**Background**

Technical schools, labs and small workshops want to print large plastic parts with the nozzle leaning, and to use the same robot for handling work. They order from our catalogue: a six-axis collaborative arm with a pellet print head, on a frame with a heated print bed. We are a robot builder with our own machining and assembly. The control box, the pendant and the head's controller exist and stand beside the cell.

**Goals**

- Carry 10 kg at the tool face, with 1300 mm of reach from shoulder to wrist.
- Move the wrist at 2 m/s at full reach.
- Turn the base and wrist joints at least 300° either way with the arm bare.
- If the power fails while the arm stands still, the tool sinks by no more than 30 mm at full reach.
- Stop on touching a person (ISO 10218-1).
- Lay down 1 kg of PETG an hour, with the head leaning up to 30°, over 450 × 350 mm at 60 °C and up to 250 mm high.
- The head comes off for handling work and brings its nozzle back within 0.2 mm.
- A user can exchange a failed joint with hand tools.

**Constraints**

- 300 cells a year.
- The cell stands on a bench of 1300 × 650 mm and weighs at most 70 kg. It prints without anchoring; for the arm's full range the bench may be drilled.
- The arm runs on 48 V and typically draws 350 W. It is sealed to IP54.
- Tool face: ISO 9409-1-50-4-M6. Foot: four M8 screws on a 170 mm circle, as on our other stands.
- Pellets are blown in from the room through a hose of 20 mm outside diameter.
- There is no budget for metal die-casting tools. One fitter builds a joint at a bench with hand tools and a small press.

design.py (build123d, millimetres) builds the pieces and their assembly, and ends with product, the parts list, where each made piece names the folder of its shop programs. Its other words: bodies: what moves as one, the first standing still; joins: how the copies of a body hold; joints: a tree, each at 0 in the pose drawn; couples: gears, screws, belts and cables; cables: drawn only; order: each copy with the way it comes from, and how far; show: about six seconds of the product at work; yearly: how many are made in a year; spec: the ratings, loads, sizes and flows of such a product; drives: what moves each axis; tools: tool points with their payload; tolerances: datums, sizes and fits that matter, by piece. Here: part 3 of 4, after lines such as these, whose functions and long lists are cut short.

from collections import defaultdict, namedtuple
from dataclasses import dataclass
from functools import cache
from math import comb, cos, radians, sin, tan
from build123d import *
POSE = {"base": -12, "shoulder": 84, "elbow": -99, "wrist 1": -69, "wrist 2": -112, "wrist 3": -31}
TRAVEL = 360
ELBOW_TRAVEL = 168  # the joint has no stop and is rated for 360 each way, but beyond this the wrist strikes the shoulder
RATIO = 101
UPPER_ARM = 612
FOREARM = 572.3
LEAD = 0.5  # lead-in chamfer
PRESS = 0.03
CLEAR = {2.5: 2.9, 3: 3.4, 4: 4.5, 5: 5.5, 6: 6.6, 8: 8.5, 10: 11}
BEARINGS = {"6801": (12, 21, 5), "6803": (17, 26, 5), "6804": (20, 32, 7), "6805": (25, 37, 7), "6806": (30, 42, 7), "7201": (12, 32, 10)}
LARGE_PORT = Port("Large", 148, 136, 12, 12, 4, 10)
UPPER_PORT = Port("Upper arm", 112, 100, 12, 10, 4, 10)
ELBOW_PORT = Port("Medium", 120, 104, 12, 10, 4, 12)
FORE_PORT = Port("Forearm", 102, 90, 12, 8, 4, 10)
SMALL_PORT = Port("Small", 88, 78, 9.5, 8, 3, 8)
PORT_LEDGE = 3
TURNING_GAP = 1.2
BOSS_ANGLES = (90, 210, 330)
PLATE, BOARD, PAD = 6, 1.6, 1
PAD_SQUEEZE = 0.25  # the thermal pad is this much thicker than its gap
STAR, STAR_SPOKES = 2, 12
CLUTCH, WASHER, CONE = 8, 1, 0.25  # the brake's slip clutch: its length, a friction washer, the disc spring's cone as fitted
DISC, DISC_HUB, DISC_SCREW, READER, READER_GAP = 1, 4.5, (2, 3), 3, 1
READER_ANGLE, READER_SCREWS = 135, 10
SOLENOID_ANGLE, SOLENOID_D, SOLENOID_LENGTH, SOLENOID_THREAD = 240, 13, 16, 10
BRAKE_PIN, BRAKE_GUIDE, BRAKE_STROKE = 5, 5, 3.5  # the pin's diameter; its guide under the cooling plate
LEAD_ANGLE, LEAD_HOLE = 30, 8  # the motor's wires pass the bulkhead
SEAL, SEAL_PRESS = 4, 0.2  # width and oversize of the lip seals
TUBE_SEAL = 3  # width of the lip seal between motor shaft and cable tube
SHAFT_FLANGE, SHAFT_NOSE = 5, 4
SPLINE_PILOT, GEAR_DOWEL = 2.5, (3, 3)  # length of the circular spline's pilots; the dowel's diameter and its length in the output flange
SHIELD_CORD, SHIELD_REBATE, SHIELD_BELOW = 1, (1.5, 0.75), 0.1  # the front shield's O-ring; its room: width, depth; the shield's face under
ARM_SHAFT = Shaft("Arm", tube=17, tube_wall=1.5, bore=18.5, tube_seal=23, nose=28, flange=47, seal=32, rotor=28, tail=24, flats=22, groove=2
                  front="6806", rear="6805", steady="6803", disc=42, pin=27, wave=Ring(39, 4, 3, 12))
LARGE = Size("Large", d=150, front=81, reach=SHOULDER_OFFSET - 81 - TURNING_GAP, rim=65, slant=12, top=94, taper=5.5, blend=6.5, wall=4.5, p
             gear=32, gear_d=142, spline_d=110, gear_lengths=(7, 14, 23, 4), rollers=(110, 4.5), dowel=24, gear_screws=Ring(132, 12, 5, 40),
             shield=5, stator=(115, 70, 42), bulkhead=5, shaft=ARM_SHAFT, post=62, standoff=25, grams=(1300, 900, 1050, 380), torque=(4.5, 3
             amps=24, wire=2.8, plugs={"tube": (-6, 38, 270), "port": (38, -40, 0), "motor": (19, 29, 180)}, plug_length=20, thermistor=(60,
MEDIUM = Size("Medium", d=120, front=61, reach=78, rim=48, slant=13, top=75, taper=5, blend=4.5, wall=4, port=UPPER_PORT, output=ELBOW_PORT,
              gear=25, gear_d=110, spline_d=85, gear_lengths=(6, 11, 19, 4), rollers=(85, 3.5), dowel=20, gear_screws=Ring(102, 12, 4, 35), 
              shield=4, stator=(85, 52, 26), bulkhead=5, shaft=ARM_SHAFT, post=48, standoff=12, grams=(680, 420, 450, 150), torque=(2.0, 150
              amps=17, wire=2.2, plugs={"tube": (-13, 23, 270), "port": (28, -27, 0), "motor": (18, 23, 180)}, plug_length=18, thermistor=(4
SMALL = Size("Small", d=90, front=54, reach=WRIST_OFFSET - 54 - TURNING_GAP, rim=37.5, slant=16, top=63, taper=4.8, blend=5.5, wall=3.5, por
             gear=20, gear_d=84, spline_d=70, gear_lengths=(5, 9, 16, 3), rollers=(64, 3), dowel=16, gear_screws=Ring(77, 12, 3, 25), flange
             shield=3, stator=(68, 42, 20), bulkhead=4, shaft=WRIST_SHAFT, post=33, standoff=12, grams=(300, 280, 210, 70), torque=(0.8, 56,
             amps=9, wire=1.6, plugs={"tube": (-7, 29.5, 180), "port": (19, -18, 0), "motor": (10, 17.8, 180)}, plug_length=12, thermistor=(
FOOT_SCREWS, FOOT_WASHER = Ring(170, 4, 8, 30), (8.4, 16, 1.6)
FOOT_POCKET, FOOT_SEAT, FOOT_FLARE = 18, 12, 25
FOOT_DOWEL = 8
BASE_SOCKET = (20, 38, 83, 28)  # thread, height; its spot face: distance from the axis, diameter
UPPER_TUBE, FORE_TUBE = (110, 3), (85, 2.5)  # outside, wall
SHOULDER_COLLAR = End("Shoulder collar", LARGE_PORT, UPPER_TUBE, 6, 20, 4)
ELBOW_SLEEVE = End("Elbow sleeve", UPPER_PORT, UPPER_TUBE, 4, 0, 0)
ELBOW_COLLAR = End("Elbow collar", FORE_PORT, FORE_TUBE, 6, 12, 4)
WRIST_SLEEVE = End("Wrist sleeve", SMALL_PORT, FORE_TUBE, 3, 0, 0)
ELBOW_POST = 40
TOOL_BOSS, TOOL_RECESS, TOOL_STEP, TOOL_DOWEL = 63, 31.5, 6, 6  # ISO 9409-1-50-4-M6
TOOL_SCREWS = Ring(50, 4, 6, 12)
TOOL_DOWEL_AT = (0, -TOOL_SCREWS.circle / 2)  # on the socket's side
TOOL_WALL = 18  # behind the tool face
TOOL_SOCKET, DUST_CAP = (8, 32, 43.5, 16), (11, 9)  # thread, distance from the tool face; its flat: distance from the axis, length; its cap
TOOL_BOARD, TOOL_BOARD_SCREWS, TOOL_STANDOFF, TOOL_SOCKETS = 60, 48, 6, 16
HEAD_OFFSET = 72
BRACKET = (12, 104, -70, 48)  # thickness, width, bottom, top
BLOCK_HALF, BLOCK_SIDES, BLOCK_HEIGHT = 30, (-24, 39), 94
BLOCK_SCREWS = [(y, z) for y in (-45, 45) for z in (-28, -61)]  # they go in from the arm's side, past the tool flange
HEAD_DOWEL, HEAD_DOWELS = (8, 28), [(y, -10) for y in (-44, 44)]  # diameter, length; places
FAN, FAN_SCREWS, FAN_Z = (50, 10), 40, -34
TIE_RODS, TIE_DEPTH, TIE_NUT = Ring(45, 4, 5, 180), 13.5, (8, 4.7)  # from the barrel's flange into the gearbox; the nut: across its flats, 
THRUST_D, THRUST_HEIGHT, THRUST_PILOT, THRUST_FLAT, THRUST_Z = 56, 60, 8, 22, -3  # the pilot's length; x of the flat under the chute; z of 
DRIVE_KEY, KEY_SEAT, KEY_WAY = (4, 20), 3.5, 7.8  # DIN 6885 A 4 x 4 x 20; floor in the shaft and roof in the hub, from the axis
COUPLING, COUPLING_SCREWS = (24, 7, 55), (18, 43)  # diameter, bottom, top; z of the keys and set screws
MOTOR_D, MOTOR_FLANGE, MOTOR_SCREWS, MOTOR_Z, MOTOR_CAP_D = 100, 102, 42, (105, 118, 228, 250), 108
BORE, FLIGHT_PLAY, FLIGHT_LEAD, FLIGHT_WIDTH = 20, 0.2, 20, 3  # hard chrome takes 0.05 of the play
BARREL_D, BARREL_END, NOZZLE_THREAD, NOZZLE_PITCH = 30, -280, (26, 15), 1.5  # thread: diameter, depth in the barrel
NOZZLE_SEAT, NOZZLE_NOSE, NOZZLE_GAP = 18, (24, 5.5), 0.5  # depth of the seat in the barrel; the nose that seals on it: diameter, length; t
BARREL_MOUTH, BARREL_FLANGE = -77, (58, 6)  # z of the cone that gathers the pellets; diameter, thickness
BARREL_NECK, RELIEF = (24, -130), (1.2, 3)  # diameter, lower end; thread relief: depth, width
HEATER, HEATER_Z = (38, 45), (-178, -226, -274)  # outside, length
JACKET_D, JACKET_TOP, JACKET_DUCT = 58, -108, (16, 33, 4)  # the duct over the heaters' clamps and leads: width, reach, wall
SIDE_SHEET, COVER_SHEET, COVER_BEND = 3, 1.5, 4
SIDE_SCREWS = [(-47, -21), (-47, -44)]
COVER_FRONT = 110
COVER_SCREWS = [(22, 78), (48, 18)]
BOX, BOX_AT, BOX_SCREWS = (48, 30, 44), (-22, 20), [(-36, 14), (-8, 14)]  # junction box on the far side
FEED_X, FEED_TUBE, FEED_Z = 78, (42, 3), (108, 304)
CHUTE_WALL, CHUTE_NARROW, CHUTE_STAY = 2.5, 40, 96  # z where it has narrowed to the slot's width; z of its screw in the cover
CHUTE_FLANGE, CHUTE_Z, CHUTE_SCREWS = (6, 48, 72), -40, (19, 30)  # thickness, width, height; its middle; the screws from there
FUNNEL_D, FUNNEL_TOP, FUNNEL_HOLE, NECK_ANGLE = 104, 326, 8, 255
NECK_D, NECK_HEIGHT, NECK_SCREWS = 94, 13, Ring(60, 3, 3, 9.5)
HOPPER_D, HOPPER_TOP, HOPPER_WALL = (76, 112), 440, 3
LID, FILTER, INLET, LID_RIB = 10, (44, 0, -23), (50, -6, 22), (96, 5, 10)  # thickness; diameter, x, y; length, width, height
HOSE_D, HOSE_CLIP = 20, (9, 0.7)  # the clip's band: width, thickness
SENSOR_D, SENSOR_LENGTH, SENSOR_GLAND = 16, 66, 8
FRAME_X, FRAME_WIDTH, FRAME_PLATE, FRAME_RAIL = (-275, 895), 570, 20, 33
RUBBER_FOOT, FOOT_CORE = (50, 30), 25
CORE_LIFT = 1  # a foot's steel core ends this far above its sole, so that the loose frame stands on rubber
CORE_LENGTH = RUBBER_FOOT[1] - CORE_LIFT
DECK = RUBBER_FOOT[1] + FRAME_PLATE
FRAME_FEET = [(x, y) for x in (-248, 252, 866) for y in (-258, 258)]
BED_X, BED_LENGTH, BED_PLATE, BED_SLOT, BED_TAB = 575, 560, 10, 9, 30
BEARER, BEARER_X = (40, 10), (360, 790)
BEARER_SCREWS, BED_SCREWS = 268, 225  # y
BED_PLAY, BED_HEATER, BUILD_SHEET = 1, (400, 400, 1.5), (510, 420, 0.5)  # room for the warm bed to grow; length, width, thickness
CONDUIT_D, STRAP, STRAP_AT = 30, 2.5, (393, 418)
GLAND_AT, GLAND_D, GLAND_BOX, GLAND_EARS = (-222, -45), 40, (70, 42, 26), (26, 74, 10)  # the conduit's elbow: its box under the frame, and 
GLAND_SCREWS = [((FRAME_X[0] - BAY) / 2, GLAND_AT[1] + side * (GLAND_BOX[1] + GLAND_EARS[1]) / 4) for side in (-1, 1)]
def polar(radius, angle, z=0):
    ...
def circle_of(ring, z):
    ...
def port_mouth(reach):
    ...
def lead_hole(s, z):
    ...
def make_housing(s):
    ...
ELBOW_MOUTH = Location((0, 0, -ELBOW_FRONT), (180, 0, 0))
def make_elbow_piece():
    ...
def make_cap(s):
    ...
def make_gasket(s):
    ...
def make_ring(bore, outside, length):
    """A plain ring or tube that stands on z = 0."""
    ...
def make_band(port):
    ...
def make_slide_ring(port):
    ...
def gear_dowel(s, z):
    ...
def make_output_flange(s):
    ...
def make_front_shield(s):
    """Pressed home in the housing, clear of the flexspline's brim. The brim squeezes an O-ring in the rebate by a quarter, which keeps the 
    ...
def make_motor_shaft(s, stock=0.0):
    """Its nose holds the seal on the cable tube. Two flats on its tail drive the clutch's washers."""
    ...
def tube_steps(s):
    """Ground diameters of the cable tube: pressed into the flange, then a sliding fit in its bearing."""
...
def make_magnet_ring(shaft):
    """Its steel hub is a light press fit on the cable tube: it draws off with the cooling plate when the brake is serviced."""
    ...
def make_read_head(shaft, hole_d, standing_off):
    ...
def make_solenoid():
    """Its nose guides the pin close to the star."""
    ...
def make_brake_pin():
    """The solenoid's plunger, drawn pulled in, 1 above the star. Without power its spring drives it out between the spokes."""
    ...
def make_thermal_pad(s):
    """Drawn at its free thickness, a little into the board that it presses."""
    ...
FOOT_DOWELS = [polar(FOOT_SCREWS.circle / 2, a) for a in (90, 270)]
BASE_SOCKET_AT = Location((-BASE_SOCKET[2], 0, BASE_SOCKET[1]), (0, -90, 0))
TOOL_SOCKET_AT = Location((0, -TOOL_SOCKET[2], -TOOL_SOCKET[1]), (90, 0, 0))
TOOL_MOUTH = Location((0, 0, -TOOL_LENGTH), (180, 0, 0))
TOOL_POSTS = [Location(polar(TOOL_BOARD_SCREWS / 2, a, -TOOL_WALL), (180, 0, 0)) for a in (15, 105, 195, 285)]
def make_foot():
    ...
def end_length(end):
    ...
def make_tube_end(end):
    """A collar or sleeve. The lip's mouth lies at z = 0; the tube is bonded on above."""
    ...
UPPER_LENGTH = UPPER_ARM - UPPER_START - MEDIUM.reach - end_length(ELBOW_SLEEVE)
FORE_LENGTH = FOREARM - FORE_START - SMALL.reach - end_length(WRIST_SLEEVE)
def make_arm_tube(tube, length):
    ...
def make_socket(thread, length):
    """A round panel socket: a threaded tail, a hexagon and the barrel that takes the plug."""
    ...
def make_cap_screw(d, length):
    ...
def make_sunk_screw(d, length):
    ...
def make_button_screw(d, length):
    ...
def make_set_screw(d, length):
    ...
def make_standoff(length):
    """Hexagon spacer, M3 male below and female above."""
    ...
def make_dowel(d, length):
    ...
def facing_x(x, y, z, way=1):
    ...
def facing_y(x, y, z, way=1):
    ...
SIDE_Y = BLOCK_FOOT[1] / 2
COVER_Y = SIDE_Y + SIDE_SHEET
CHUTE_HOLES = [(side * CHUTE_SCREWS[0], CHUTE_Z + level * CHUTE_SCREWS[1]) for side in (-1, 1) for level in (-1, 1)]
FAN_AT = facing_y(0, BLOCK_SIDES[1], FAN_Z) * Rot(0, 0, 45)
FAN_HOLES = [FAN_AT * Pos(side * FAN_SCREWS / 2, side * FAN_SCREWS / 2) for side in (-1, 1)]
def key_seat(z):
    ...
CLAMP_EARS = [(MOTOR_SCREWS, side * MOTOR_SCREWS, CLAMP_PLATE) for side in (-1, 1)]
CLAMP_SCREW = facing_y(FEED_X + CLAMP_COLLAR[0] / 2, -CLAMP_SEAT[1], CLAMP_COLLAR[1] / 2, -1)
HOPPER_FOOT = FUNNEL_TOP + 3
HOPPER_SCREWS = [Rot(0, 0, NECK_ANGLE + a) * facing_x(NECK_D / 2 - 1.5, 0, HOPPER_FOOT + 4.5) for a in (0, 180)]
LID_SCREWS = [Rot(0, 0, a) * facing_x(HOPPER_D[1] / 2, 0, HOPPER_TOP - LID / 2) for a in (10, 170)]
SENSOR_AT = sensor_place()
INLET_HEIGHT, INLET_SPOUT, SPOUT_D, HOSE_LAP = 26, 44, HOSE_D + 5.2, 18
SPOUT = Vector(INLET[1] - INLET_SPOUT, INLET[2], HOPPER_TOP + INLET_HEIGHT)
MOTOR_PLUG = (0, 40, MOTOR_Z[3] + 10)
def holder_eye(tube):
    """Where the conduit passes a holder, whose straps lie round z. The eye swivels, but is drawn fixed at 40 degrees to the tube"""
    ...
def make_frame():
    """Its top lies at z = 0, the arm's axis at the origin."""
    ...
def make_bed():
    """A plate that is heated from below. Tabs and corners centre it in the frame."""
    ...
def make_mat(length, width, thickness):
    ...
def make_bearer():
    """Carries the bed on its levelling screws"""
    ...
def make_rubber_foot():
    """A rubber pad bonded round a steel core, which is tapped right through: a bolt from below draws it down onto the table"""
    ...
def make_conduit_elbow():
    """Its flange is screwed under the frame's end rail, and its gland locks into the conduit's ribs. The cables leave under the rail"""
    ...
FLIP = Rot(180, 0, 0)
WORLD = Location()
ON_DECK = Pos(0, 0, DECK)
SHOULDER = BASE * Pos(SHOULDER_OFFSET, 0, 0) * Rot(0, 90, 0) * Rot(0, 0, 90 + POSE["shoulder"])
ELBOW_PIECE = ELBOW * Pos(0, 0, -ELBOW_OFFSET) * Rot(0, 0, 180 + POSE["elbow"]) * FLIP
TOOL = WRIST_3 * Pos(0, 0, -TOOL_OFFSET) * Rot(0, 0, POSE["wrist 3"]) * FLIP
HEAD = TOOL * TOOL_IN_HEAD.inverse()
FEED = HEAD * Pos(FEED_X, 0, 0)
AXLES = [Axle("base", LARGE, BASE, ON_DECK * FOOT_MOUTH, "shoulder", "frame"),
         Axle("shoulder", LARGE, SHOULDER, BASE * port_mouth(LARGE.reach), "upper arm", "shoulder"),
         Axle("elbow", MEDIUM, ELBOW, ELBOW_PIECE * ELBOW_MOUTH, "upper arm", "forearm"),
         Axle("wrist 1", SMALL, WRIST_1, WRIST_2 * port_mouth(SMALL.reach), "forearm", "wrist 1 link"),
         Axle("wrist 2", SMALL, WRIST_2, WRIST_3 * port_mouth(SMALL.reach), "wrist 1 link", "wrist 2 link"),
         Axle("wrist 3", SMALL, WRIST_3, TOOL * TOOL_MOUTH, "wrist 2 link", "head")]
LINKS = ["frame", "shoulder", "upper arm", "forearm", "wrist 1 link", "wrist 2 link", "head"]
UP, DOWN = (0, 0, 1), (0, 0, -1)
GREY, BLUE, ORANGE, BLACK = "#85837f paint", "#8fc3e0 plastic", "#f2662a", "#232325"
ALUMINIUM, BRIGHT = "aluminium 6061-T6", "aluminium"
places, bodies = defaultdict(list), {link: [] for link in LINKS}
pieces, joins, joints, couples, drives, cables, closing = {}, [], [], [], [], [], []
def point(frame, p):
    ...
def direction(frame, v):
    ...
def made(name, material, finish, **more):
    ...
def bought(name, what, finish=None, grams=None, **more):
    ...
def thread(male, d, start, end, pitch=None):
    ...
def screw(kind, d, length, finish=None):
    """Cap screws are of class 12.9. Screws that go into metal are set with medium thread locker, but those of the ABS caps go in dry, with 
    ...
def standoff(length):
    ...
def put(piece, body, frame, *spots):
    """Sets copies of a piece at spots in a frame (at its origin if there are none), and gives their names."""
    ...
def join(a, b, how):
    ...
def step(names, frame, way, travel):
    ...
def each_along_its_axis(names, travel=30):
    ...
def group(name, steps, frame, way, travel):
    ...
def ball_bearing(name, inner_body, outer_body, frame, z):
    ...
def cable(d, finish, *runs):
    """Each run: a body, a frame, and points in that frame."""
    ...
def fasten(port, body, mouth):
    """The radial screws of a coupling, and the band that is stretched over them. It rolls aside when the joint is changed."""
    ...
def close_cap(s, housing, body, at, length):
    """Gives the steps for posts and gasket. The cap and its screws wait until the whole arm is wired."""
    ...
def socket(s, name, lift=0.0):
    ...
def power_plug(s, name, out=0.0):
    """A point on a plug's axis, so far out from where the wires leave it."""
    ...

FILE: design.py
def build_joint(axle):
    """Sets all parts of one joint, and gives the steps that put them together."""
    name, s, at, mouth, case, output = axle
    shaft, size, spin, brake, clutch = s.shaft, s.name, f"{name} rotor", f"{name} brake", f"{name} clutch"
    out = mouth * Pos(0, 0, s.front + TURNING_GAP)
    gear = f"strain wave reducer set, size {s.gear}, hat type, ratio 100"
    roller = f"crossed roller bearing for gear size {s.gear}, outside {s.gear_d}"
    motor = f"frameless servo motor {s.stator[0]} x {s.stator[2]}, 48 V, {s.torque[0]} Nm, with a winding thermistor"

    housing = put(made(f"{size} housing", "aluminium A356", GREY), case, at)
    spring = put(bought(f"{shaft.name} wave spring", f"wave spring washer for bearing {shaft.rear}, free height 2.5", "steel", 2, material="spring steel", flexible=True), case, at, (0, 0, s.z_spring))
    stator = put(bought(f"{size} stator", motor, "copper", s.grams[2]), case, at, (0, 0, s.z_stator))
    rotor = put(bought(f"{size} rotor", motor, "blackened steel", s.grams[3]), spin, at, (0, 0, s.z_stator))
    spindle = put(made(f"{size} motor shaft", "alloy steel 42CrMo4", "steel"), spin, at)
    shield = put(made(f"{size} front shield", ALUMINIUM, BRIGHT), case, at)
    o_ring = put(bought(f"{size} shield O-ring", f"ORING {s.shield_ring}x{SHIELD_CORD}", "black rubber", material="rubber NBR"), case, at, (0, 0, s.z_seat + SHIELD_REBATE[1] / 2))
    shaft_seal = put(bought(f"{shaft.name} shaft seal", f"rotary lip seal {shaft.seal} x {BEARINGS[shaft.front][1]} x {SEAL}", "black rubber", material="rubber NBR"), case, at,
                     Pos(0, 0, s.z_shaft_seal + SEAL) * FLIP)
    tube_seal = put(bought(f"{shaft.name} tube seal", f"rotary lip seal {shaft.tube} x {shaft.tube_seal} x {TUBE_SEAL}", "black rubber", material="rubber NBR"), spin, at, Pos(0, 0, s.z_tube_seal) * FLIP)
    front_inner, front_outer = ball_bearing(shaft.front, spin, case, at, s.z_front_bearing)
    rear_inner, rear_outer = ball_bearing(shaft.rear, spin, case, at, s.z_bulkhead)

    flexspline = put(bought(f"{size} flexspline", gear, "steel", 0.25 * s.grams[1]), case, at)
    wave = put(bought(f"{size} wave generator", gear, "steel", 0.3 * s.grams[1]), spin, at)
    spline = put(bought(f"{size} circular spline", gear, "blackened steel", 0.45 * s.grams[1]), output, out)
    outer = put(bought(f"{size} output bearing outer ring", roller, "steel", s.grams[0] / 2), case, at)
    inner = put(bought(f"{size} output bearing inner ring", roller, "steel", s.grams[0] / 2,
                       threads=[thread(False, s.flange_screws.thread, p, p + (0, 0, flange_thread_depth(s))) for p in circle_of(s.flange_screws, s.z_bearing)]), output, out)
    dowel = put(bought(f"{size} gear dowel", f"ISO2338 {GEAR_DOWEL[0]}x{s.dowel}"), output, out, gear_dowel(s, s.z_spline - GEAR_DOWEL[1]))
    gear_screws = put(screw("Cap", *s.gear_screws[2:]), case, at, *[Pos(p) * FLIP for p in circle_of(s.gear_screws, s.z_bearing + 0.5)])
    wave_screws = put(screw("Cap", *shaft.wave[2:]), spin, at, *[Pos(p) * FLIP for p in circle_of(shaft.wave, s.z_spline + SHAFT_FLANGE)])
    seal = put(bought(f"{size} output seal", f"machined rotary lip seal {s.output.bore} x {s.gear_d} x {SEAL}", "black rubber", material="rubber NBR"), case, at, (0, 0, 0.5 - s.front))
    flange = put(made(f"{size} output flange", "aluminium 7075-T6", BRIGHT), output, out)
    tube = put(made(f"{size} cable tube", "stainless steel 420", "stainless steel"), output, out)
    flange_screws = put(screw("Cap", *s.flange_screws[2:]), output, out, *[Pos(p) * FLIP for p in circle_of(s.flange_screws, s.z_floor)])
    slide = put(made(f"{size} slide ring", "PTFE", "light grey plastic"), output, mouth)

    # The disc springs press with 520, 250 and 150 N, on the level part of their curves. At a friction of 0.25 the brakes slip at 430, 205 and 95 Nm of joint torque;
    # from 0.18 to 0.35 they hold the loaded arm (250, 120 and 25 Nm) and slip under what the gears bear for a moment (650, 290 and 147 Nm).
    washers = put(made(f"{shaft.name} friction washer", "phosphor bronze", "bronze"), spin, at, (0, 0, s.z_clutch), (0, 0, s.z_star + STAR))
    star = put(made(f"{shaft.name} brake star", "wear steel 450 HB", "blackened steel"), clutch, at, (0, 0, s.z_star))
    disc_spring = put(bought(f"{size} disc spring", f"disc spring {shaft.washer} x {shaft.tail + 0.2} x {s.clutch[0]}, free height {s.clutch[1]}", "blackened steel", material="spring steel", flexible=True),
                      spin, at, (0, 0, s.z_star + STAR + WASHER))
    circlip = put(bought(f"{shaft.name} circlip", f"circlip DIN 471 for a shaft of {shaft.tail}", "blackened steel", material="spring steel", flexible=True), spin, at, (0, 0, s.z_circlip))
    grub = disc_screw(shaft).position
    disc = put(bought(f"{shaft.name} code disc", f"optical encoder code disc {shaft.disc} on a hub", "chrome", 6, threads=[thread(False, DISC_SCREW[0], grub, grub - (DISC_SCREW[1], 0, 0))]),
               spin, at, (0, 0, s.z_disc))
    set_screw = put(screw("Set", *DISC_SCREW), spin, at, Pos(0, 0, s.z_disc) * disc_screw(shaft))
    deck = s.z_plate + PLATE
    plate = put(made(f"{size} cooling plate", ALUMINIUM, BRIGHT), case, at, (0, 0, s.z_plate))
    steady_inner, steady_outer = ball_bearing(shaft.steady, output, case, at, deck - BEARINGS[shaft.steady][2])
    motor_head = put(bought(f"{shaft.name} motor read head", "reflective optical encoder read head, 3.3 V", "black plastic", 2,
                            threads=[thread(False, 2.5, p, p - (0, 0, READER)) for p in reader_screws(shaft, READER)]), case, at, (0, 0, s.z_plate - READER))
    output_head = put(bought(f"{shaft.name} output read head", "absolute magnetic encoder read head, 20 bit, 3.3 V", "green plastic", 2), case, at, (0, 0, deck))
    head_screws = put(screw("Cap", 2.5, 12), case, at, *reader_screws(shaft, deck + READER))
    magnet = put(bought(f"{shaft.name} magnet ring", f"absolute encoder magnet ring, bore {shaft.tube - PRESS:g} JS5", "blackened steel", 10), output, at, (0, 0, deck))
    catch = f"pull solenoid 48 V 3 W, stroke {BRAKE_STROKE}, with a hardened spring-extended pin"
    solenoid = put(bought("Brake solenoid", catch, "zinc steel", 16, threads=[thread(True, SOLENOID_THREAD, (0, 0, 0), (0, 0, -PLATE))]), case, at, polar(shaft.pin, SOLENOID_ANGLE, deck))
    pin = put(bought("Brake pin", catch, "steel", 4), brake, at, polar(shaft.pin, SOLENOID_ANGLE, deck))
    plate_screws = put(screw("Cap", 3, 12), case, at, *[polar(s.post, a, deck) for a in BOSS_ANGLES])
    pad = put(bought(f"{size} thermal pad", f"self-adhesive thermal gap pad, {PAD + PAD_SQUEEZE} mm", "grey rubber", material="silicone"), case, at, (s.pedestal[0], 0, s.z_board - PAD))
    board = put(made(f"{size} drive board", "FR4", "green plastic"), case, at, (0, 0, s.z_board))
    grommets = put(bought(f"{shaft.name} grommet", f"sleeve grommet for a {shaft.tube - 2 * shaft.tube_wall:g} bore", "black rubber", material="TPU"), output, at,
                   Pos(0, 0, s.z_floor) * FLIP, (0, 0, tube_steps(s)[-1][2]))

    # The rear bearing is set in retaining compound while the wave spring preloads it.
    for a, b in ((stator, housing), (rear_outer, housing), (rotor, spindle), (pad, plate), (grommets[:1], tube), (grommets[1:], tube)):
        join(a, b, "glue")
    for a, b in ((front_inner, spindle), (rear_inner, spindle), (front_outer, shield), (steady_outer, plate), (shaft_seal, shield), (tube_seal, spindle), (seal, housing), (tube, flange),
                 (shield, housing), (dowel, inner), (magnet, tube)):
        join(a, b, "press")

    # With the flexspline held, the circular spline follows the wave generator at 1 : 101.
    parent, child = sorted((case, output), key=LINKS.index)
    line = {"type": "hinge", "at": point(at, (0, 0, (s.z_bearing + s.z_brim) / 2)), "axis": direction(at, UP)}
    travel = ELBOW_TRAVEL if name == "elbow" else TRAVEL
    joints.append({"name": name, "on": parent, "moves": child, "range": [-travel - POSE[name], travel - POSE[name]], **line})
    joints.append({"name": spin, "on": case, "moves": spin, **line})
    joints.append({"name": clutch, "on": spin, "moves": clutch, **line, "at": point(at, (0, 0, s.z_star + STAR / 2)), "holds_by": washers[1:] + star})
    # The coil holds the pin in, and the solenoid's spring holds it out; out, it stops the star within a twelfth of a turn
    joints.append({"name": brake, "type": "slide", "on": case, "moves": brake, "at": point(at, polar(shaft.pin, SOLENOID_ANGLE, deck)), "axis": direction(at, DOWN), "range": [0, BRAKE_STROKE],
                   "holds_by": solenoid + pin})
    couples.append({"follows": spin, "drive": name, "ratio": RATIO if child == output else -RATIO, "between": wave + (spline if child == output else flexspline), "unit": True})
    drives.append({"joint": name, "by": stator + rotor, "rated": s.torque[1], "peak": s.torque[2], "speed": s.speed, "brake": True})

    # The motor's plug is drawn out toward the axis, away from the high side of the wall. Its wires pass over the socket, in a loop that rolls with its stroke.
    edge, bend = s.post + 6, 3 * s.wire
    plug, gap = power_plug(s, "motor"), Vector(s.flat + 3, 0.25 * s.post, 0)
    over = plug + (0, 0, 2 * bend)
    rise = [*[gap + (0, 0, z) for z in (s.z_plate - 3, s.z_board, plug.Z + bend)], Vector(gap.X - bend, gap.Y + bend / 2, over.Z), over + (s.plug_length / 2, -1, 0)]
    loop = [plug + (-bend * sin(radians(a)), 0, bend + bend * cos(radians(a))) for a in range(0, 181, 45)]
    for phase in (-1, 0, 1):
        bunch, row = polar(0.6 * s.wire, 120 * phase), Vector(0, phase * (s.wire + 0.2), 0)
        cable(s.wire, "red rubber", (case, at, [lead_hole(s, s.z_bulkhead - 1.5) + bunch, lead_hole(s, s.z_back + 2) + bunch, *[p + row for p in (*rise, *loop, power_plug(s, "motor", -s.plug_length))]]))
    turn = s.thermistor[1]
    cable(1.2, "yellow rubber", (case, at, [*[lead_hole(s, z) - (LEAD_HOLE / 2 - 0.8, 0, 0) for z in (s.z_bulkhead - 1.5, s.z_back + 2)], polar(edge - 4, 0.6 * turn, s.z_hub),
                                            polar(edge + 0.5, turn - 18, s.z_plate - 6), polar(edge, turn - 4, deck), polar(edge - 0.5, turn, s.z_board + 3), socket(s, "thermistor", 9), socket(s, "thermistor")]))
    cable(1.5, "blue rubber", (case, at, [polar(shaft.pin, SOLENOID_ANGLE, deck + SOLENOID_LENGTH) + (-5, 0, 0), socket(s, "brake", 11) + (3, -1, 0), socket(s, "brake")]))
    for plug, z, turn in (("motor encoder", s.z_plate - READER / 2, 20), ("output encoder", deck + READER / 2, -12)):
        cable(1.2, "white rubber", (case, at, [polar(shaft.pin + 3.5, READER_ANGLE, z), polar(edge - 2, READER_ANGLE + turn / 2, z), polar(edge, READER_ANGLE + turn, z + 4),
                                               polar(edge - 0.5, READER_ANGLE + turn, s.z_board + 3), socket(s, plug, 7), socket(s, plug)]))

    def front(*lists):
        return [step(names, at, DOWN, s.d) for names in lists]

    def rear(*lists):
        return [step(names, at, UP, s.d) for names in lists]

    bearing_plate = group(f"{name} shield", [{"put": shield}, *front(shaft_seal), *rear(front_inner + front_outer)], at, UP, s.d)
    # The dowel is pressed in on the bench, with the anvil under the inner ring, so that no force passes the rollers or the flexspline.
    pinned_bearing = group(f"{name} output bearing", [{"put": inner + outer}, *front(dowel)], at, DOWN, s.d)
    return [{"put": housing}, *front(spring, stator),
            *group(f"{name} shaft", [{"put": spindle}, *front(tube_seal), *bearing_plate, *rear(rotor, rear_inner + rear_outer)], at, DOWN, s.d),
            *front(o_ring, flexspline), *pinned_bearing, *front(gear_screws, wave, wave_screws, spline, seal),
            *group(f"{name} output", [{"put": flange}, *rear(tube)], at, DOWN, s.d), *front(flange_screws, slide, grommets[:1]),
            *rear(washers[:1], star, washers[1:], disc_spring, circlip, disc), *each_along_its_axis(set_screw),
            *group(f"{name} deck", [{"put": plate}, *rear(steady_inner + steady_outer, output_head), *front(motor_head), *rear(head_screws, solenoid + pin, pad)], at, UP, s.d),
            *rear(plate_screws, magnet, grommets[1:], board), *close_cap(s, housing, case, at, s.standoff)]


def build_tube(name, body, start, first, last, length):
    """A tube with both its ends bonded in, on a fixture that clocks their screw holes; start is the lip that the first end enters."""
    seat = start * Pos(0, 0, end_length(first))
    far = seat * Pos(0, 0, length + end_length(last)) * FLIP
    pipe = put(made(name, "aluminium 6063-T6", BRIGHT), body, seat)
    ends = [put(made(end.name, ALUMINIUM, BRIGHT), body, frame) for end, frame in ((first, start), (last, far))]
    for end in ends:
        join(end, pipe, "glue")
    return group(name.lower(), [{"put": pipe}, step(ends[0], start, DOWN, 50), step(ends[1], start, UP, 50)], start, UP, 40)

def build_frame():
    frame = put(made("Frame", ALUMINIUM, BRIGHT), "frame", ON_DECK)
    foot, spots = "bolt-down machine foot 50 x 30, rubber on a steel core tapped M10 through", [(*p, 0) for p in FRAME_FEET]
    feet = put(bought("Rubber foot", foot, "black rubber", material="rubber NBR"), "frame", WORLD, *spots)
    feet += put(bought("Foot core", foot, "blackened steel", material="steel C45", threads=[thread(False, 10, (0, 0, CORE_LENGTH), (0, 0, 0))]), "frame", Pos(0, 0, CORE_LIFT), *spots)
    foot_screws = put(screw("Button", 10, 35, "stainless steel"), "frame", ON_DECK, *spots)
    gland = put(bought("Conduit elbow", f"flanged 90 degree connector for conduit {CONDUIT_D}, with strain relief", "black plastic", material="PA6"), "frame", ON_DECK)
    gland_screws = put(screw("Cap", 6, 20), "frame", ON_DECK, *[Pos(*p, -FRAME_PLATE - GLAND_EARS[2]) * FLIP for p in GLAND_SCREWS])
    bearers = put(made("Bearer", ALUMINIUM, BRIGHT), "frame", ON_DECK, *[(x, 0, -FRAME_PLATE) for x in BEARER_X])
    corners = [(x, side) for x in BEARER_X for side in (-1, 1)]
    bearer_screws = put(screw("Cap", 6, 20), "frame", ON_DECK, *[Pos(x, side * BEARER_SCREWS, -FRAME_PLATE - BEARER[1]) * FLIP for x, side in corners])
    spacers = put(bought("Bed spacer", "silicone bed levelling spacer 16 x 12", "black rubber", material="silicone"), "frame", ON_DECK, *[(x, side * BED_SCREWS, -FRAME_PLATE) for x, side in corners])
    bed = put(made("Bed", ALUMINIUM, BRIGHT), "frame", ON_DECK)
    heater = put(bought("Bed heater", "self-adhesive silicone heater mat 400 x 400, 48 V 500 W, with thermistor, thermostat and thermal fuse", "red rubber", material="silicone"),
                 "frame", ON_DECK, (BED_X, 0, -BED_PLATE - BED_HEATER[2]))
    sheet = put(bought("Build sheet", "self-adhesive PEI build sheet 510 x 420", "#cfccc4 plastic", 140), "frame", ON_DECK, (BED_X, 0, 0))
    for mat in (heater, sheet):
        join(mat, bed, "glue")
    bed_screws = put(screw("Sunk", 5, 30), "frame", ON_DECK, *[(x, side * BED_SCREWS, 0) for x, side in corners])
    dowels = put(bought("Foot dowel", f"ISO2338 {FOOT_DOWEL}x20"), "frame", ON_DECK, *[p - (0, 0, 12) for p in FOOT_DOWELS])
    for dowel in dowels:
        join([dowel], frame, "press")  # m6 in H7, with retaining compound
    return [{"put": feet}, *group("truss", [{"put": frame}, step(bearers + gland, WORLD, DOWN, 25), step(bearer_screws + gland_screws, WORLD, DOWN, 25)], WORLD, UP, 50),
            *[step(names, WORLD, UP, 50) for names in (foot_screws, dowels, spacers)],
            *group("heated bed", [{"put": bed}, step(heater, WORLD, DOWN, 20), step(sheet, WORLD, UP, 20)], WORLD, UP, 50), step(bed_screws, WORLD, UP, 50)]


def build_arm():
    foot = put(made("Foot", ALUMINIUM, BRIGHT), "frame", ON_DECK)
    inlet = put(bought("Base socket", "keyed circular panel connector M20, 48 V 30 A and bus, with gasket", "nickel", 45,
                       threads=[thread(True, BASE_SOCKET[0], (0, 0, 0), (0, 0, -11), 1.5)]), "frame", ON_DECK, BASE_SOCKET_AT)
    washers = put(bought("Washer M8", "ISO7089 M8", "zinc steel"), "frame", ON_DECK, *circle_of(FOOT_SCREWS, FOOT_SEAT))
    bolts = put(screw("Cap", *FOOT_SCREWS[2:], "zinc steel"), "frame", ON_DECK, *circle_of(FOOT_SCREWS, FOOT_SEAT + FOOT_WASHER[2]))
    steps = [step(foot, WORLD, UP, 30), *each_along_its_axis(inlet), step(washers, WORLD, UP, 100), step(bolts, WORLD, UP, 100)]
    for axle in AXLES:
        s, own_port = axle.size, axle.at * port_mouth(axle.size.reach)
        if axle.name == "wrist 1":
            start = ELBOW_PIECE * port_mouth(MEDIUM.reach)
            elbow = put(made("Elbow piece", "aluminium A356", GREY), axle.case, ELBOW_PIECE)
            steps += [step(elbow, ELBOW_PIECE, UP, 40), *fasten(ELBOW_PORT, axle.case, ELBOW_PIECE * ELBOW_MOUTH), *close_cap(MEDIUM, elbow, axle.case, ELBOW_PIECE, ELBOW_POST)]
            steps += build_tube("Forearm tube", axle.case, start, ELBOW_COLLAR, WRIST_SLEEVE, FORE_LENGTH) + fasten(FORE_PORT, axle.case, start)
        unit = build_joint(axle)
        if axle.name == "shoulder":
            unit += build_tube("Upper arm tube", axle.case, own_port, SHOULDER_COLLAR, ELBOW_SLEEVE, UPPER_LENGTH) + fasten(LARGE_PORT, axle.case, own_port)
        # Base and shoulder go on by their outputs, the others by their side ports.
        if axle.name in ("base", "shoulder"):
            steps += group(f"{axle.name} joint", unit, axle.at, UP, 40) + fasten(s.output, axle.output, axle.mouth)
        else:
            steps += group(f"{axle.name} joint", unit, own_port, DOWN, 40) + fasten(s.port, axle.case, own_port)
    flange = put(made("Tool flange", ALUMINIUM, BRIGHT), "head", TOOL)
    outlet = put(bought("Tool socket", "keyed M8 panel connector, 8 pins, 24 V 0.6 A", "nickel", 6,
                        threads=[thread(True, TOOL_SOCKET[0], (0, 0, start), (0, 0, end), 1) for start, end in ((0, -5), (3, 11))]), "head", TOOL, TOOL_SOCKET_AT)
    outlet += put(bought("Dust cap", "screw-on dust cap for an M8 connector", "clear", material="PC", threads=[thread(False, TOOL_SOCKET[0], (0, 0, 0), (0, 0, DUST_CAP[1] - 1), 1)]),
                  "head", TOOL, TOOL_SOCKET_AT * Pos(0, 0, 3))
    posts = put(standoff(TOOL_STANDOFF), "head", TOOL, *TOOL_POSTS)
    board = put(made("Tool board", "FR4", "green plastic"), "head", TOOL, Pos(0, 0, -TOOL_WALL - TOOL_STANDOFF) * FLIP)
    screws = put(screw("Cap", 3, 6), "head", TOOL, *[p * Pos(0, 0, TOOL_STANDOFF + BOARD) for p in TOOL_POSTS])
    inside = [{"put": flange}, *[step(names, TOOL, DOWN, 60) for names in (posts, board, screws)], *each_along_its_axis(outlet)]
    return steps + group("tool flange", inside, TOOL, UP, 40) + fasten(SMALL_PORT, "head", TOOL * TOOL_MOUTH) + closing


def build_head():
    def fixed(piece, *spots):
        return put(piece, "head", HEAD, *spots)

    tapping = bought("Tapping screw", "TAPPING 2.9x9.5")
    dowel = put(bought("Tool dowel", f"ISO2338 {TOOL_DOWEL}x12"), "head", TOOL, (*TOOL_DOWEL_AT, -5))
    bracket = put(made("Head bracket", ALUMINIUM, BRIGHT), "head", TOOL)
    tool_screws = put(screw("Cap", *TOOL_SCREWS[2:]), "head", TOOL, *circle_of(TOOL_SCREWS, BRACKET[0] - 7))
    block = fixed(made("Feed block", ALUMINIUM, BRIGHT))
    block_screws = fixed(screw("Cap", 6, 30), *[facing_x(-HEAD_OFFSET, y, z, -1) for y, z in BLOCK_SCREWS])
    guides = fixed(bought("Head dowel", f"ISO2338 {HEAD_DOWEL[0]}x{HEAD_DOWEL[1]}"), *[facing_x(-HEAD_OFFSET, y, z) for y, z in HEAD_DOWELS])
    seal = fixed(bought("Screw seal", f"rotary lip seal {BORE} x {BEARINGS['7201'][1]} x {SEAL}", "black rubber", material="rubber FKM"), Pos(0, 0, THRUST_Z - LEAD) * FLIP)
    auger = put(made("Extruder screw", "alloy steel 42CrMo4", "chrome"), "screw", HEAD)
    thrust = fixed(made("Thrust housing", ALUMINIUM, BRIGHT))
    # The drive's limit of 40 Nm keeps the screw's thrust under 12.6 kN; at its contact angle of 40 degrees the bearing stands 14 kN along its axis.
    inner, outer = ball_bearing("7201", "screw", "head", HEAD, THRUST_Z)
    coupling = put(made("Coupling", "alloy steel 42CrMo4", "blackened steel"), "screw", HEAD, Rot(0, 0, -90))
    keys = put(bought("Drive key", "parallel key DIN 6885 A 4x4x20", "steel", material="steel C45"), "screw", HEAD, *map(key_seat, COUPLING_SCREWS))
    set_screws = put(screw("Set", 4, 5), "screw", HEAD, *[facing_y(0, -KEY_SEAT - DRIVE_KEY[0] - 5, z, -1) for z in COUPLING_SCREWS])
    gearmotor = "servo gearmotor 75 V 400 W with drive, planetary gearbox 20:1, 25 Nm"
    gearbox = fixed(bought("Gearbox", gearmotor, BRIGHT, 1100, threads=[*[thread(False, 5, p, p + (0, 0, TIE_DEPTH + 1.5)) for p in circle_of(TIE_RODS, THRUST_HEIGHT)],
                                                                        *[thread(False, 6, (x, y, MOTOR_Z[1]), (x, y, MOTOR_Z[0])) for x, y, _ in CLAMP_EARS]]))
    drive_shaft = put(bought("Gearbox shaft", gearmotor, "steel", 60), "screw", HEAD)
    motor = fixed(bought("Screw motor", gearmotor, f"{BLACK} paint", 1900)) + fixed(bought("Screw motor cap", gearmotor, BRIGHT, 300))
    ties = fixed(bought("Tie rod", f"ROD M{TIE_RODS.thread}x{TIE_RODS.length}"), *circle_of(TIE_RODS, THRUST_HEIGHT + TIE_DEPTH))
    nuts = fixed(bought("Tie nut", f"ISO4032 M{TIE_RODS.thread}"), *[Pos(p) * FLIP for p in circle_of(TIE_RODS, -BLOCK_HEIGHT - BARREL_FLANGE[1])])
    barrel = fixed(made("Barrel", "alloy steel 42CrMo4", "steel", threads=[thread(False, NOZZLE_THREAD[0], (0, 0, BARREL_END), (0, 0, BARREL_END + NOZZLE_THREAD[1]), NOZZLE_PITCH)]))
    nozzle = fixed(made("Nozzle", "brass C360", "brass", threads=[thread(True, NOZZLE_THREAD[0], (0, 0, NOZZLE_SEAT - NOZZLE_NOSE[1]), (0, 0, RELIEF[1] - NOZZLE_GAP), NOZZLE_PITCH)]),
                   (0, 0, BARREL_END))
    heaters = fixed(bought("Heater band", f"clamp-on mica band heater {BARREL_D} x {HEATER[1]}, 48 V 200 W, with thermocouple, thermostat and thermal fuse", "stainless steel", 80),
                    *[(0, 0, z) for z in HEATER_Z])
    jacket = fixed(bought("Barrel jacket", "closed insulating jacket of silicone-coated glass cloth", "black rubber", 80, material="silicone"))
    fan = fixed(bought("Throat fan", f"fan {FAN[0]} x {FAN[1]}, 24 V 2 W", "black plastic", 20), FAN_AT)
    fan_screws = fixed(screw("Cap", 3, 16), *[p * Pos(0, 0, FAN[1]) for p in FAN_HOLES])
    chute = fixed(made("Chute", "PA12", "dark grey plastic"))
    chute_screws = fixed(screw("Cap", 4, 12), *[facing_x(BLOCK_HALF + CHUTE_FLANGE[0], y, z) for y, z in CHUTE_HOLES])
    near, far = fixed(made("Side plate", "aluminium 5052-H32", f"{ORANGE} paint"), facing_y(0, -SIDE_Y, 0, -1), facing_y(0, COVER_Y, 0, -1))
    side_screws = fixed(screw("Button", 4, 10), *[facing_y(x, way * COVER_Y, z, way) for x, z in SIDE_SCREWS for way in (-1, 1)])
    box = fixed(bought("Junction box", "junction box with terminals, keyed plugs and a conduit gland", "black plastic", 70,
                       threads=[thread(False, 4, (x, COVER_Y, z), (x, COVER_Y + 9, z)) for x, z in BOX_SCREWS]))
    box_screws = fixed(screw("Button", 4, 10), *[facing_y(x, SIDE_Y, z, -1) for x, z in BOX_SCREWS])
    cover = fixed(made("Front cover", "aluminium 5052-H32", f"{BLACK} paint"))
    cover_screws = fixed(screw("Button", 3, 5), *[facing_y(x, way * (COVER_Y + COVER_SHEET), z, way) for x, z in COVER_SCREWS for way in (-1, 1)])
    cover_screws += fixed(tapping, facing_x(COVER_FRONT + COVER_SHEET, 0, CHUTE_STAY))

    on_flange = HEAD * Pos(0, 0, MOTOR_Z[1])
    clamp = put(made("Tube clamp", ALUMINIUM, "#3a3b3d paint"), "head", on_flange)
    ear_screws = put(screw("Cap", 6, 20), "head", on_flange, *CLAMP_EARS)
    pinch_screw = put(screw("Cap", 4, 20), "head", on_flange, CLAMP_SCREW)
    tube = put(made("Feed tube", "PVC", "#d8ccb4 plastic"), "head", FEED, (0, 0, FEED_Z[0]))
    funnel = put(made("Funnel", "ABS", f"{ORANGE} plastic"), "head", FEED)
    neck = put(made("Neck ring", "PA12", "black plastic"), "head", FEED)
    neck_screws = put(tapping, "head", FEED, *circle_of(NECK_SCREWS, HOPPER_FOOT))
    hopper = put(made("Hopper", "ABS", f"{ORANGE} plastic"), "head", FEED)
    hopper_screws = put(bought("Long tapping screw", "TAPPING 2.9x13", "zinc steel"), "head", FEED, *HOPPER_SCREWS)
    clip = put(made("Sensor clip", "PA12", "black plastic"), "head", FEED)
    sensor = put(bought("Pellet sensor", "capacitive level sensor 16 x 66 with a right-angle head, 24 V, teach-in", "black plastic", 30), "head", FEED, SENSOR_AT)
    lid = put(made("Hopper lid", "PA12", "black plastic"), "head", FEED, (0, 0, HOPPER_TOP))
    lid_screws = put(tapping, "head", FEED, *LID_SCREWS)
    # Air passes the mesh, which is drawn as a disc
    mesh = put(bought("Vent filter", f"wire mesh filter disc {FILTER[0]}", "stainless steel", 5), "head", FEED, (*FILTER[1:], HOPPER_TOP - 1.5))
    inlet = put(made("Inlet", "PA12", "white plastic"), "head", FEED, (*INLET[1:], HOPPER_TOP))
    hose_clip = put(bought("Hose clip", "worm drive hose clip DIN 3017, 16 to 27", "stainless steel", 15), "head", FEED, facing_x(*SPOUT + (1, 0, 0)))

    for a, b in ((funnel, tube), (clip, hopper), (mesh, lid), (inlet, lid)):
        join(a, b, "glue")
    for a, b in ((dowel, bracket), (guides[:1], bracket), (guides[1:], bracket), (seal, thrust), (outer, thrust)):
        join(a, b, "press")
    join(sensor, clip, "snap")
    join(clamp, tube, "clamp")
    join(hose_clip, inlet, "clamp")
    for heater in heaters:
        join([heater], barrel, "clamp")
        join(jacket, [heater], "clamp")
    joints.append({"name": "screw", "type": "hinge", "on": "head", "moves": "screw", "at": point(HEAD, (0, 0, 0)), "axis": direction(HEAD, UP)})
    drives.append({"joint": "screw", "by": gearbox + drive_shaft, "rated": 25, "peak": 40, "speed": 360})

    def along(way, travel, *lists):
        return [step(names, HEAD, way, travel) for names in lists]

    # Seal, bearing, key and coupling go on the screw in the open, and the thrust housing goes over them.
    cartridge = group("screw cartridge", [{"put": auger}, *along(UP, 60, seal, inner + outer), *each_along_its_axis(keys[:1]), *along(UP, 60, coupling), *each_along_its_axis(set_screws[:1]),
                                          *along(UP, 80, thrust)], HEAD, UP, 300)
    keyed_motor = group("gearmotor", [{"put": gearbox + drive_shaft + motor}, *each_along_its_axis(keys[1:]), *along(DOWN, 30, ties)], HEAD, UP, 200)
    core = [{"put": block}, *cartridge, *keyed_motor, *along(DOWN, 230, barrel, nuts), *each_along_its_axis(set_screws[1:]), *along(DOWN, 230, heaters, nozzle, jacket)]
    wired_side = group("far side", [{"put": [far]}, *along((0, 1, 0), 20, box), *along((0, -1, 0), 20, box_screws)], HEAD, (0, 1, 0), 30)
    shroud = [*along((0, 1, 0), 40, fan, fan_screws), *along((0, -1, 0), 30, [near]), *wired_side, *each_along_its_axis(side_screws), *along((1, 0, 0), 120, cover), *each_along_its_axis(cover_screws)]
    mast = [*along((1, 0, 0), 100, chute, chute_screws, clamp), *along(UP, 40, ear_screws, tube), *each_along_its_axis(pinch_screw)]
    sensed_hopper = group("hopper", [{"put": hopper}, *[step(names, FEED * SENSOR_AT, (1, 0, 0), 30) for names in (clip, sensor)]], HEAD, UP, 40)
    top = [*along(UP, 40, funnel, neck, neck_screws), *sensed_hopper, *along(UP, 40, lid, mesh, inlet), *each_along_its_axis(hopper_screws + lid_screws), *along((-1, 0, 0), 20, hose_clip)]
    # The head is finished on the bench, and goes on and comes off the bracket as one, by four screws.
    pinned_bracket = group("pinned bracket", [{"put": bracket}, *along((-1, 0, 0), 30, dowel), *along((1, 0, 0), 30, guides)], HEAD, (1, 0, 0), 30)
    return [*pinned_bracket, *along((1, 0, 0), 30, tool_screws), *group("print head", core + mast + shroud + top, HEAD, (1, 0, 0), 40), *along((-1, 0, 0), 35, block_screws)]


UPPER_HOLDER = SHOULDER * Location((STRAP_AT[0], 0, 0), (0, 90, 0))
FORE_HOLDER = ELBOW_PIECE * Location((STRAP_AT[1], 0, 0), (0, 90, 0)) * Rot(0, 0, 110)


def build_dress():
    """The conduit's holders, and the workpiece on the bed."""
    steps = []
    for name, body, at, tube in (("Upper arm", "upper arm", UPPER_HOLDER, UPPER_TUBE), ("Forearm", "forearm", FORE_HOLDER, FORE_TUBE)):
        holder = put(bought(f"{name} conduit holder", f"elastic straps {tube[0]} with a swivel clip for conduit {CONDUIT_D}", "black rubber", 45, material="TPU"), body, at)
        join(holder, [f"{name} tube-1"], "clamp")
        steps.append({"put": holder, "in_place": "opened"})
    wall = put(bought("Workpiece", "printed wall of black PETG", "black plastic", material="PETG", prop=True), "frame", ON_DECK)
    join(wall, ["Build sheet-1"], "rests")  # its first layer sticks to the warm sheet
    return [*steps, step(wall, WORLD, (0, 1, 0), 100)]


order = build_frame() + build_arm() + build_head() + build_dress()


# ================================================================ cables
def through_tube(axle):
    """From the face of a joint's output, back through its cable tube, to its board."""
    s = axle.size
    lead_in = power_plug(s, "tube", 6)
    arch = [(share * lead_in.X - side, share * lead_in.Y, s.z_board + height) for share, side, height in ((0.3, 0, 12), (0.7, 4 * (s is SMALL), 11))]
    return [(axle.output, axle.at, [(0, 0, s.z_floor - 3), (0, 0, s.z_floor + 12), (0, 0, s.z_shield)]),
            (axle.case, axle.at, [(0, 0, s.z_plate), (0, 0, s.z_board + 3), *arch, lead_in + (0, 0, 1), power_plug(s, "tube"), power_plug(s, "tube", -s.plug_length)])]


def through_port(axle):
    """From a joint's board, past the cooling plate and through the window, into its side port."""
    s = axle.size
    plug, window = power_plug(s, "port"), (s.z_back + s.port.bore / 2 - PORT_LEDGE) / 2
    return [(axle.case, axle.at, [power_plug(s, "port", -s.plug_length), plug, plug + (6, 2, 1), (s.flat - 3, -7, s.z_board + 9), (s.flat + 4, -2, s.z_board), (s.flat + 5, 0, window + 6),
                                  (s.d / 2, 0, window - 1), (s.d / 2 + 7, 0, window - 10), (s.reach - 6, 0, 3)])]


def backward(runs):
    return [(body, frame, points[::-1]) for body, frame, points in reversed(runs)]


def lay_cables():
    """Each run between joints is six loose fine-strand wires that twist along the cable tube, drawn as one cable"""
    base, shoulder, elbow, wrist_1, wrist_2, wrist_3 = AXLES
    tool_board = -TOOL_WALL - TOOL_STANDOFF - BOARD
    cable(6, "black rubber", ("frame", ON_DECK, [(11 - BASE_SOCKET[2], 0, BASE_SOCKET[1]), (-45, 0, BASE_SOCKET[1]), (-12, 8, 48), (0, 0, 78)]), *through_tube(base))
    cable(6, "black rubber", *through_port(base), *through_tube(shoulder))
    cable(6, "black rubber", *through_port(shoulder), ("upper arm", SHOULDER, [(130, 0, 0), (UPPER_ARM / 2, 15, 0), (UPPER_ARM - 120, 0, 0)]), *backward(through_port(elbow)))
    cable(4.5, "black rubber", *backward(through_tube(elbow)), ("forearm", ELBOW_PIECE, [(3, 0, -35), (30, 0, -6), (90, 0, 0), (FOREARM / 2, 12, 0), (FOREARM - 100, 0, 0)]), *backward(through_port(wrist_1)))
    cable(4.5, "black rubber", *backward(through_tube(wrist_1)), *backward(through_port(wrist_2)))
    cable(4.5, "black rubber", *backward(through_tube(wrist_2)), *backward(through_port(wrist_3)))
    cable(4.5, "black rubber", *backward(through_tube(wrist_3)), ("head", TOOL, [(0, 4, -50), (0, 14, -40), (0, TOOL_SOCKETS, tool_board)]))
    cable(3, "grey rubber", ("head", TOOL, [(0, -TOOL_SOCKETS, tool_board), (0, -20, tool_board - 10), (0, -30, -TOOL_SOCKET[1] - 1), (0, 5 - TOOL_SOCKET[2], -TOOL_SOCKET[1])]))

    (box_x, box_z), box_y = BOX_AT, COVER_Y + BOX[1] / 2
    # The conduit's three bows are 800, 700 and 630 long. Anywhere over the bed their ends lie 675, 505 and 425 apart at most; a straight elbow takes 660 of the second.
    # Conduit and hose are unplugged before an axis makes a whole turn.
    eye, box_face = [(0, 0, -20), (0, 0, 0), (0, 0, 20)], COVER_Y + BOX[1]
    cable(CONDUIT_D, "black rubber", ("frame", WORLD, [(*GLAND_AT, DECK - FRAME_PLATE), (*GLAND_AT, DECK), (*GLAND_AT, DECK + 25), (-233, -5, 175), (-240, 80, 290), (-193, 108, 435)]),
          ("upper arm", SHOULDER, [(346, 51, -89)]), ("upper arm", UPPER_HOLDER * holder_eye(UPPER_TUBE), eye), ("upper arm", SHOULDER, [(470, -60, -117)]),
          ("forearm", ELBOW_PIECE, [(141, 108, 178), (220, 109, 214), (315, 80, 169)]), ("forearm", FORE_HOLDER * holder_eye(FORE_TUBE), eye), ("forearm", ELBOW_PIECE, [(456, 82, -8), (479, 110, -23)]),
          ("head", HEAD, [(-210, 45, -115), (-150, 110, -160), (-95, 200, -105), (-40, 185, -12), (box_x, box_face + 30, box_z), (box_x, box_face, box_z)]))
    # Its loose wires turn in the elbow and go on to the head's controller, drawn as one cable
    outlet = DECK - FRAME_PLATE - GLAND_BOX[2] / 2
    cable(14, "black rubber", ("frame", Pos(*GLAND_AT), [(0, 0, DECK - FRAME_PLATE), (-4, 0, outlet + 4), (-14, 0, outlet), (-50, 0, outlet), (-70, 4, 12), (-90, 15, 7)]))
    top, bottom = box_z + BOX[2] / 2, box_z - BOX[2] / 2
    cable(8, "black rubber", ("head", HEAD, [(box_x, box_y, top), (box_x, box_y - 4, 150), (-15, box_y, MOTOR_Z[3] - 15), (-13, 62, MOTOR_Z[3] + 3), (-13, MOTOR_PLUG[1] + 7, MOTOR_Z[3] + 4)]))
    cable(3, "black rubber", ("head", HEAD, [(box_x + 14, box_y, top), (30, box_y - 4, 150), (FEED_X - 6, 36, 265), (FEED_X + 6, 57, FUNNEL_TOP - 4), (FEED_X + 34, 56, FUNNEL_TOP + 80)]),
          ("head", FEED * SENSOR_AT, [(0, 14, SENSOR_LENGTH + SENSOR_GLAND + 15), (0, 3, SENSOR_LENGTH + SENSOR_GLAND + 10), (0, 0, SENSOR_LENGTH + SENSOR_GLAND)]))
    for x, colour in ((10, "black"), (12, "red")):
        cable(1.5, f"{colour} rubber", ("head", HEAD, [(x - 12, box_y, bottom), (x - 4, box_y - 6, -16), (x, SIDE_Y, -16), (x, BLOCK_SIDES[1] + FAN[1], FAN_Z + FAN[0] / 2 - 2.5)]))
    duct = JACKET_DUCT[1] - 3  # the heaters' leads lie in this hot duct: they are of silicone under a glass braid
    for z, x in zip(HEATER_Z, (0, -5, 5)):
        terminal = z + HEATER[1] / 2
        cable(4, "black silicone", ("head", HEAD, [(box_x + x, box_y, bottom), (box_x + 4 + x, box_y - 4, -58), (x - 8, SIDE_Y, -99), (x, duct + 5, JACKET_TOP + 6), (x, duct, JACKET_TOP - 8),
                                                   (x, duct, terminal + 14), (x / 2, HEATER[0] / 2 + 8, terminal)]))
    edge, under = BED_HEATER[1] / 2, DECK - BED_PLATE - BED_HEATER[2]
    cable(6, "black rubber", ("frame", WORLD, [(BED_X, edge - 15, under), (BED_X, edge + 15, under - 16), (BED_X, edge + 55, 6), (BED_X, FRAME_WIDTH / 2 + 15, 3)]))
    # The hose hangs from a balancer overhead, which belongs to the room.
    cable(HOSE_D, "#c9c5c6 plastic", ("head", FEED, [SPOUT + (HOSE_LAP, 0, 0), SPOUT, SPOUT + (-25, 0, 1), SPOUT + (-90, 10, 25), SPOUT + (-220, 110, 30)]),
          ("frame", WORLD, [(500, 180, 1080), (480, 300, 800), (470, 305, 400), (440, 300, 120), (410, 297, HOSE_D / 2)]))


lay_cables()

SHOW = [(-8.8, 4.4, -7.8, -15.8, 17.1, -5.3, 0, 0.3), (-5.8, -2.3, -0.5, -15, 14.4, -6.5, 180, 0.5), (-3.5, -9.1, 7.9, -13.3, 12.3, -7.5, 360, 0.5),
        (-1.8, -16.2, 17.5, -10.7, 10.7, -8.2, 540, 0.5), (5.6, -6.2, 17.9, -16.2, -0.6, 14.8, 540, 0.5), (12.1, -0.3, 7.3, -29, 11.9, 31, 540, 0.5),
        (12.1, 7.7, -1, -29.3, 11.9, 31, 720, 0.5), (12.1, 15.9, -8.4, -28.4, 11.9, 31, 900, 0.5), (12.4, 25, -15, -26, 11.6, 31, 1080, 0.5),
        (17.4, 26.3, -15.8, -25.5, 6.6, 31, 1188, 0.3), (16.3, 26.8, -7.8, -16.9, 7.7, 31, 1188, 0.2), (-17.4, 7.8, 24.2, 12.3, -22.1, 16.4, 1188, 0.6),
        (-5.3, -1.8, 3.1, 1.8, 6, 0.8, 1188, 0.6), (0, 0, 0, 0, 0, 0, 1188, 0.3)]


def copies(piece, shape):
    return [place * shape for place in places[piece]]


if __name__ == "__main__":
    assembly = Compound(children=[
        *copies("Frame", make_frame()),  # Frame
        *copies("Rubber foot", make_rubber_foot()),  # Rubber foot
        *copies("Foot core", make_ring(10, FOOT_CORE, CORE_LENGTH)),  # Foot core
        *copies("Conduit elbow", make_conduit_elbow()),  # Conduit elbow
        *copies("Button screw M10x35", make_button_screw(10, 35)),  # Button screw M10x35
        *copies("Bearer", make_bearer()),  # Bearer
        *copies("Cap screw M6x20", make_cap_screw(6, 20)),  # Cap screw M6x20
        *copies("Bed spacer", make_ring(5.5, 16, FRAME_PLATE - BED_PLATE)),  # Bed spacer
        *copies("Bed", make_bed()),  # Bed
        *copies("Bed heater", make_mat(*BED_HEATER)),  # Bed heater
        *copies("Build sheet", make_mat(*BUILD_SHEET)),  # Build sheet
        *copies("Sunk screw M5x30", make_sunk_screw(5, 30)),  # Sunk screw M5x30
        *copies("Foot dowel", make_dowel(FOOT_DOWEL, 20)),  # Foot dowel
        *copies("Foot", make_foot()),  # Foot
        *copies("Base socket", make_socket(BASE_SOCKET[0], 24)),  # Base socket
        *copies("Washer M8", make_ring(*FOOT_WASHER)),  # Washer M8
        *copies("Cap screw M8x30", make_cap_screw(8, 30)),  # Cap screw M8x30
        *copies("Large housing", make_housing(LARGE)),  # Large housing
        *copies("Arm wave spring", make_wave_spring(ARM_SHAFT)),  # Arm wave spring
        *copies("Large stator", make_stator(LARGE)),  # Large stator
        *copies("Large rotor", make_rotor(LARGE)),  # Large rotor
        *copies("Large motor shaft", make_motor_shaft(LARGE)),  # Large motor shaft
        *copies("Large front shield", make_front_shield(LARGE)),  # Large front shield
        *copies("Large shield O-ring", make_o_ring(LARGE.shield_ring, SHIELD_CORD)),  # Large shield O-ring
        *copies("Arm shaft seal", make_lip_seal(ARM_SHAFT.seal, BEARINGS[ARM_SHAFT.front][1])),  # Arm shaft seal
        *copies("Arm tube seal", make_lip_seal(ARM_SHAFT.tube, ARM_SHAFT.tube_seal, TUBE_SEAL)),  # Arm tube seal
        *copies("Bearing 6806 inner ring", make_inner_ring("6806")),  # Bearing 6806 inner ring
        *copies("Bearing 6806 outer ring", make_outer_ring("6806")),  # Bearing 6806 outer ring
        *copies("Bearing 6805 inner ring", make_inner_ring("6805")),  # Bearing 6805 inner ring
        *copies("Bearing 6805 outer ring", make_outer_ring("6805")),  # Bearing 6805 outer ring
        *copies("Large flexspline", make_flexspline(LARGE)),  # Large flexspline
        *copies("Large wave generator", make_wave_generator(LARGE)),  # Large wave generator
        *copies("Large circular spline", make_circular_spline(LARGE)),  # Large circular spline
        *copies("Large output bearing outer ring", make_output_bearing_outer(LARGE)),  # Large output bearing outer ring
        *copies("Large output bearing inner ring", make_output_bearing_inner(LARGE)),  # Large output bearing inner ring
        *copies("Large gear dowel", make_dowel(GEAR_DOWEL[0], LARGE.dowel)),  # Large gear dowel
        *copies("Cap screw M5x40", make_cap_screw(5, 40)),  # Cap screw M5x40
        *copies("Cap screw M5x30", make_cap_screw(5, 30)),  # Cap screw M5x30
        *copies("Cap screw M3x12", make_cap_screw(3, 12)),  # Cap screw M3x12
        *copies("Large output seal", make_lip_seal(LARGE.output.bore, LARGE.gear_d)),  # Large output seal
        *copies("Large output flange", make_output_flange(LARGE)),  # Large output flange

        *copies("Large cable tube", make_cable_tube(LARGE)),  # Large cable tube
        *copies("Large slide ring", make_slide_ring(LARGE_PORT)),  # Large slide ring
        *copies("Large disc spring", make_disc_spring(LARGE)),  # Large disc spring
        *copies("Arm brake star", make_brake_star(ARM_SHAFT)),  # Arm brake star
        *copies("Arm friction washer", make_friction_washer(ARM_SHAFT)),  # Arm friction washer
        *copies("Arm circlip", make_circlip(ARM_SHAFT)),  # Arm circlip
        *copies("Arm code disc", make_code_disc(ARM_SHAFT)),  # Arm code disc
        *copies("Set screw M2x3", make_set_screw(*DISC_SCREW)),  # Set screw M2x3
        *copies("Large cooling plate", make_cooling_plate(LARGE)),  # Large cooling plate
        *copies("Bearing 6803 inner ring", make_inner_ring("6803")),  # Bearing 6803 inner ring
        *copies("Bearing 6803 outer ring", make_outer_ring("6803")),  # Bearing 6803 outer ring
        *copies("Arm motor read head", make_read_head(ARM_SHAFT, 2.5, 6.5)),  # Arm motor read head
        *copies("Arm output read head", make_read_head(ARM_SHAFT, CLEAR[2.5], 5)),  # Arm output read head
        *copies("Cap screw M2.5x12", make_cap_screw(2.5, 12)),  # Cap screw M2.5x12
        *copies("Arm magnet ring", make_magnet_ring(ARM_SHAFT)),  # Arm magnet ring
        *copies("Brake solenoid", make_solenoid()),  # Brake solenoid
        *copies("Brake pin", make_brake_pin()),  # Brake pin
        *copies("Large thermal pad", make_thermal_pad(LARGE)),  # Large thermal pad
        *copies("Large drive board", make_drive_board(LARGE)),  # Large drive board
        *copies("Arm grommet", make_grommet(ARM_SHAFT)),  # Arm grommet
        *copies("Standoff M3x25", make_standoff(25)),  # Standoff M3x25
        *copies("Large gasket", make_gasket(LARGE)),  # Large gasket
        *copies("Large cap", make_cap(LARGE)),  # Large cap
        *copies("Cap screw M3x8", make_cap_screw(3, 8)),  # Cap screw M3x8
        *copies("Sunk screw M4x10", make_sunk_screw(4, 10)),  # Sunk screw M4x10
        *copies("Large band", make_band(LARGE_PORT)),  # Large band
        *copies("Upper arm tube", make_arm_tube(UPPER_TUBE, UPPER_LENGTH)),  # Upper arm tube
        *copies("Shoulder collar", make_tube_end(SHOULDER_COLLAR)),  # Shoulder collar
        *copies("Elbow sleeve", make_tube_end(ELBOW_SLEEVE)),  # Elbow sleeve
        *copies("Medium housing", make_housing(MEDIUM)),  # Medium housing
        *copies("Medium stator", make_stator(MEDIUM)),  # Medium stator
        *copies("Medium rotor", make_rotor(MEDIUM)),  # Medium rotor
        *copies("Medium motor shaft", make_motor_shaft(MEDIUM)),  # Medium motor shaft
        *copies("Medium front shield", make_front_shield(MEDIUM)),  # Medium front shield
        *copies("Medium shield O-ring", make_o_ring(MEDIUM.shield_ring, SHIELD_CORD)),  # Medium shield O-ring
        *copies("Medium flexspline", make_flexspline(MEDIUM)),  # Medium flexspline
        *copies("Medium wave generator", make_wave_generator(MEDIUM)),  # Medium wave generator
        *copies("Medium circular spline", make_circular_spline(MEDIUM)),  # Medium circular spline
        *copies("Medium output bearing outer ring", make_output_bearing_outer(MEDIUM)),  # Medium output bearing outer ring
        *copies("Medium output bearing inner ring", make_output_bearing_inner(MEDIUM)),  # Medium output bearing inner ring
        *copies("Medium gear dowel", make_dowel(GEAR_DOWEL[0], MEDIUM.dowel)),  # Medium gear dowel
        *copies("Cap screw M4x35", make_cap_screw(4, 35)),  # Cap screw M4x35
        *copies("Cap screw M4x25", make_cap_screw(4, 25)),  # Cap screw M4x25
        *copies("Medium output seal", make_lip_seal(MEDIUM.output.bore, MEDIUM.gear_d)),  # Medium output seal
        *copies("Medium output flange", make_output_flange(MEDIUM)),  # Medium output flange
        *copies("Medium cable tube", make_cable_tube(MEDIUM)),  # Medium cable tube
        *copies("Medium slide ring", make_slide_ring(ELBOW_PORT)),  # Medium slide ring
        *copies("Medium disc spring", make_disc_spring(MEDIUM)),  # Medium disc spring
        *copies("Medium cooling plate", make_cooling_plate(MEDIUM)),  # Medium cooling plate
        *copies("Medium thermal pad", make_thermal_pad(MEDIUM)),  # Medium thermal pad
        *copies("Medium drive board", make_drive_board(MEDIUM)),  # Medium drive board
        *copies("Standoff M3x12", make_standoff(12)),  # Standoff M3x12
        *copies("Medium gasket", make_gasket(MEDIUM)),  # Medium gasket
        *copies("Medium cap", make_cap(MEDIUM)),  # Medium cap
        *copies("Upper arm band", make_band(UPPER_PORT)),  # Upper arm band
        *copies("Elbow piece", make_elbow_piece()),  # Elbow piece
        *copies("Sunk screw M4x12", make_sunk_screw(4, 12)),  # Sunk screw M4x12
        *copies("Medium band", make_band(ELBOW_PORT)),  # Medium band
        *copies("Standoff M3x40", make_standoff(40)),  # Standoff M3x40
        *copies("Forearm tube", make_arm_tube(FORE_TUBE, FORE_LENGTH)),  # Forearm tube
        *copies("Elbow collar", make_tube_end(ELBOW_COLLAR)),  # Elbow collar
        *copies("Wrist sleeve", make_tube_end(WRIST_SLEEVE)),  # Wrist sleeve
        *copies("Forearm band", make_band(FORE_PORT)),  # Forearm band
        *copies("Small housing", make_housing(SMALL)),  # Small housing
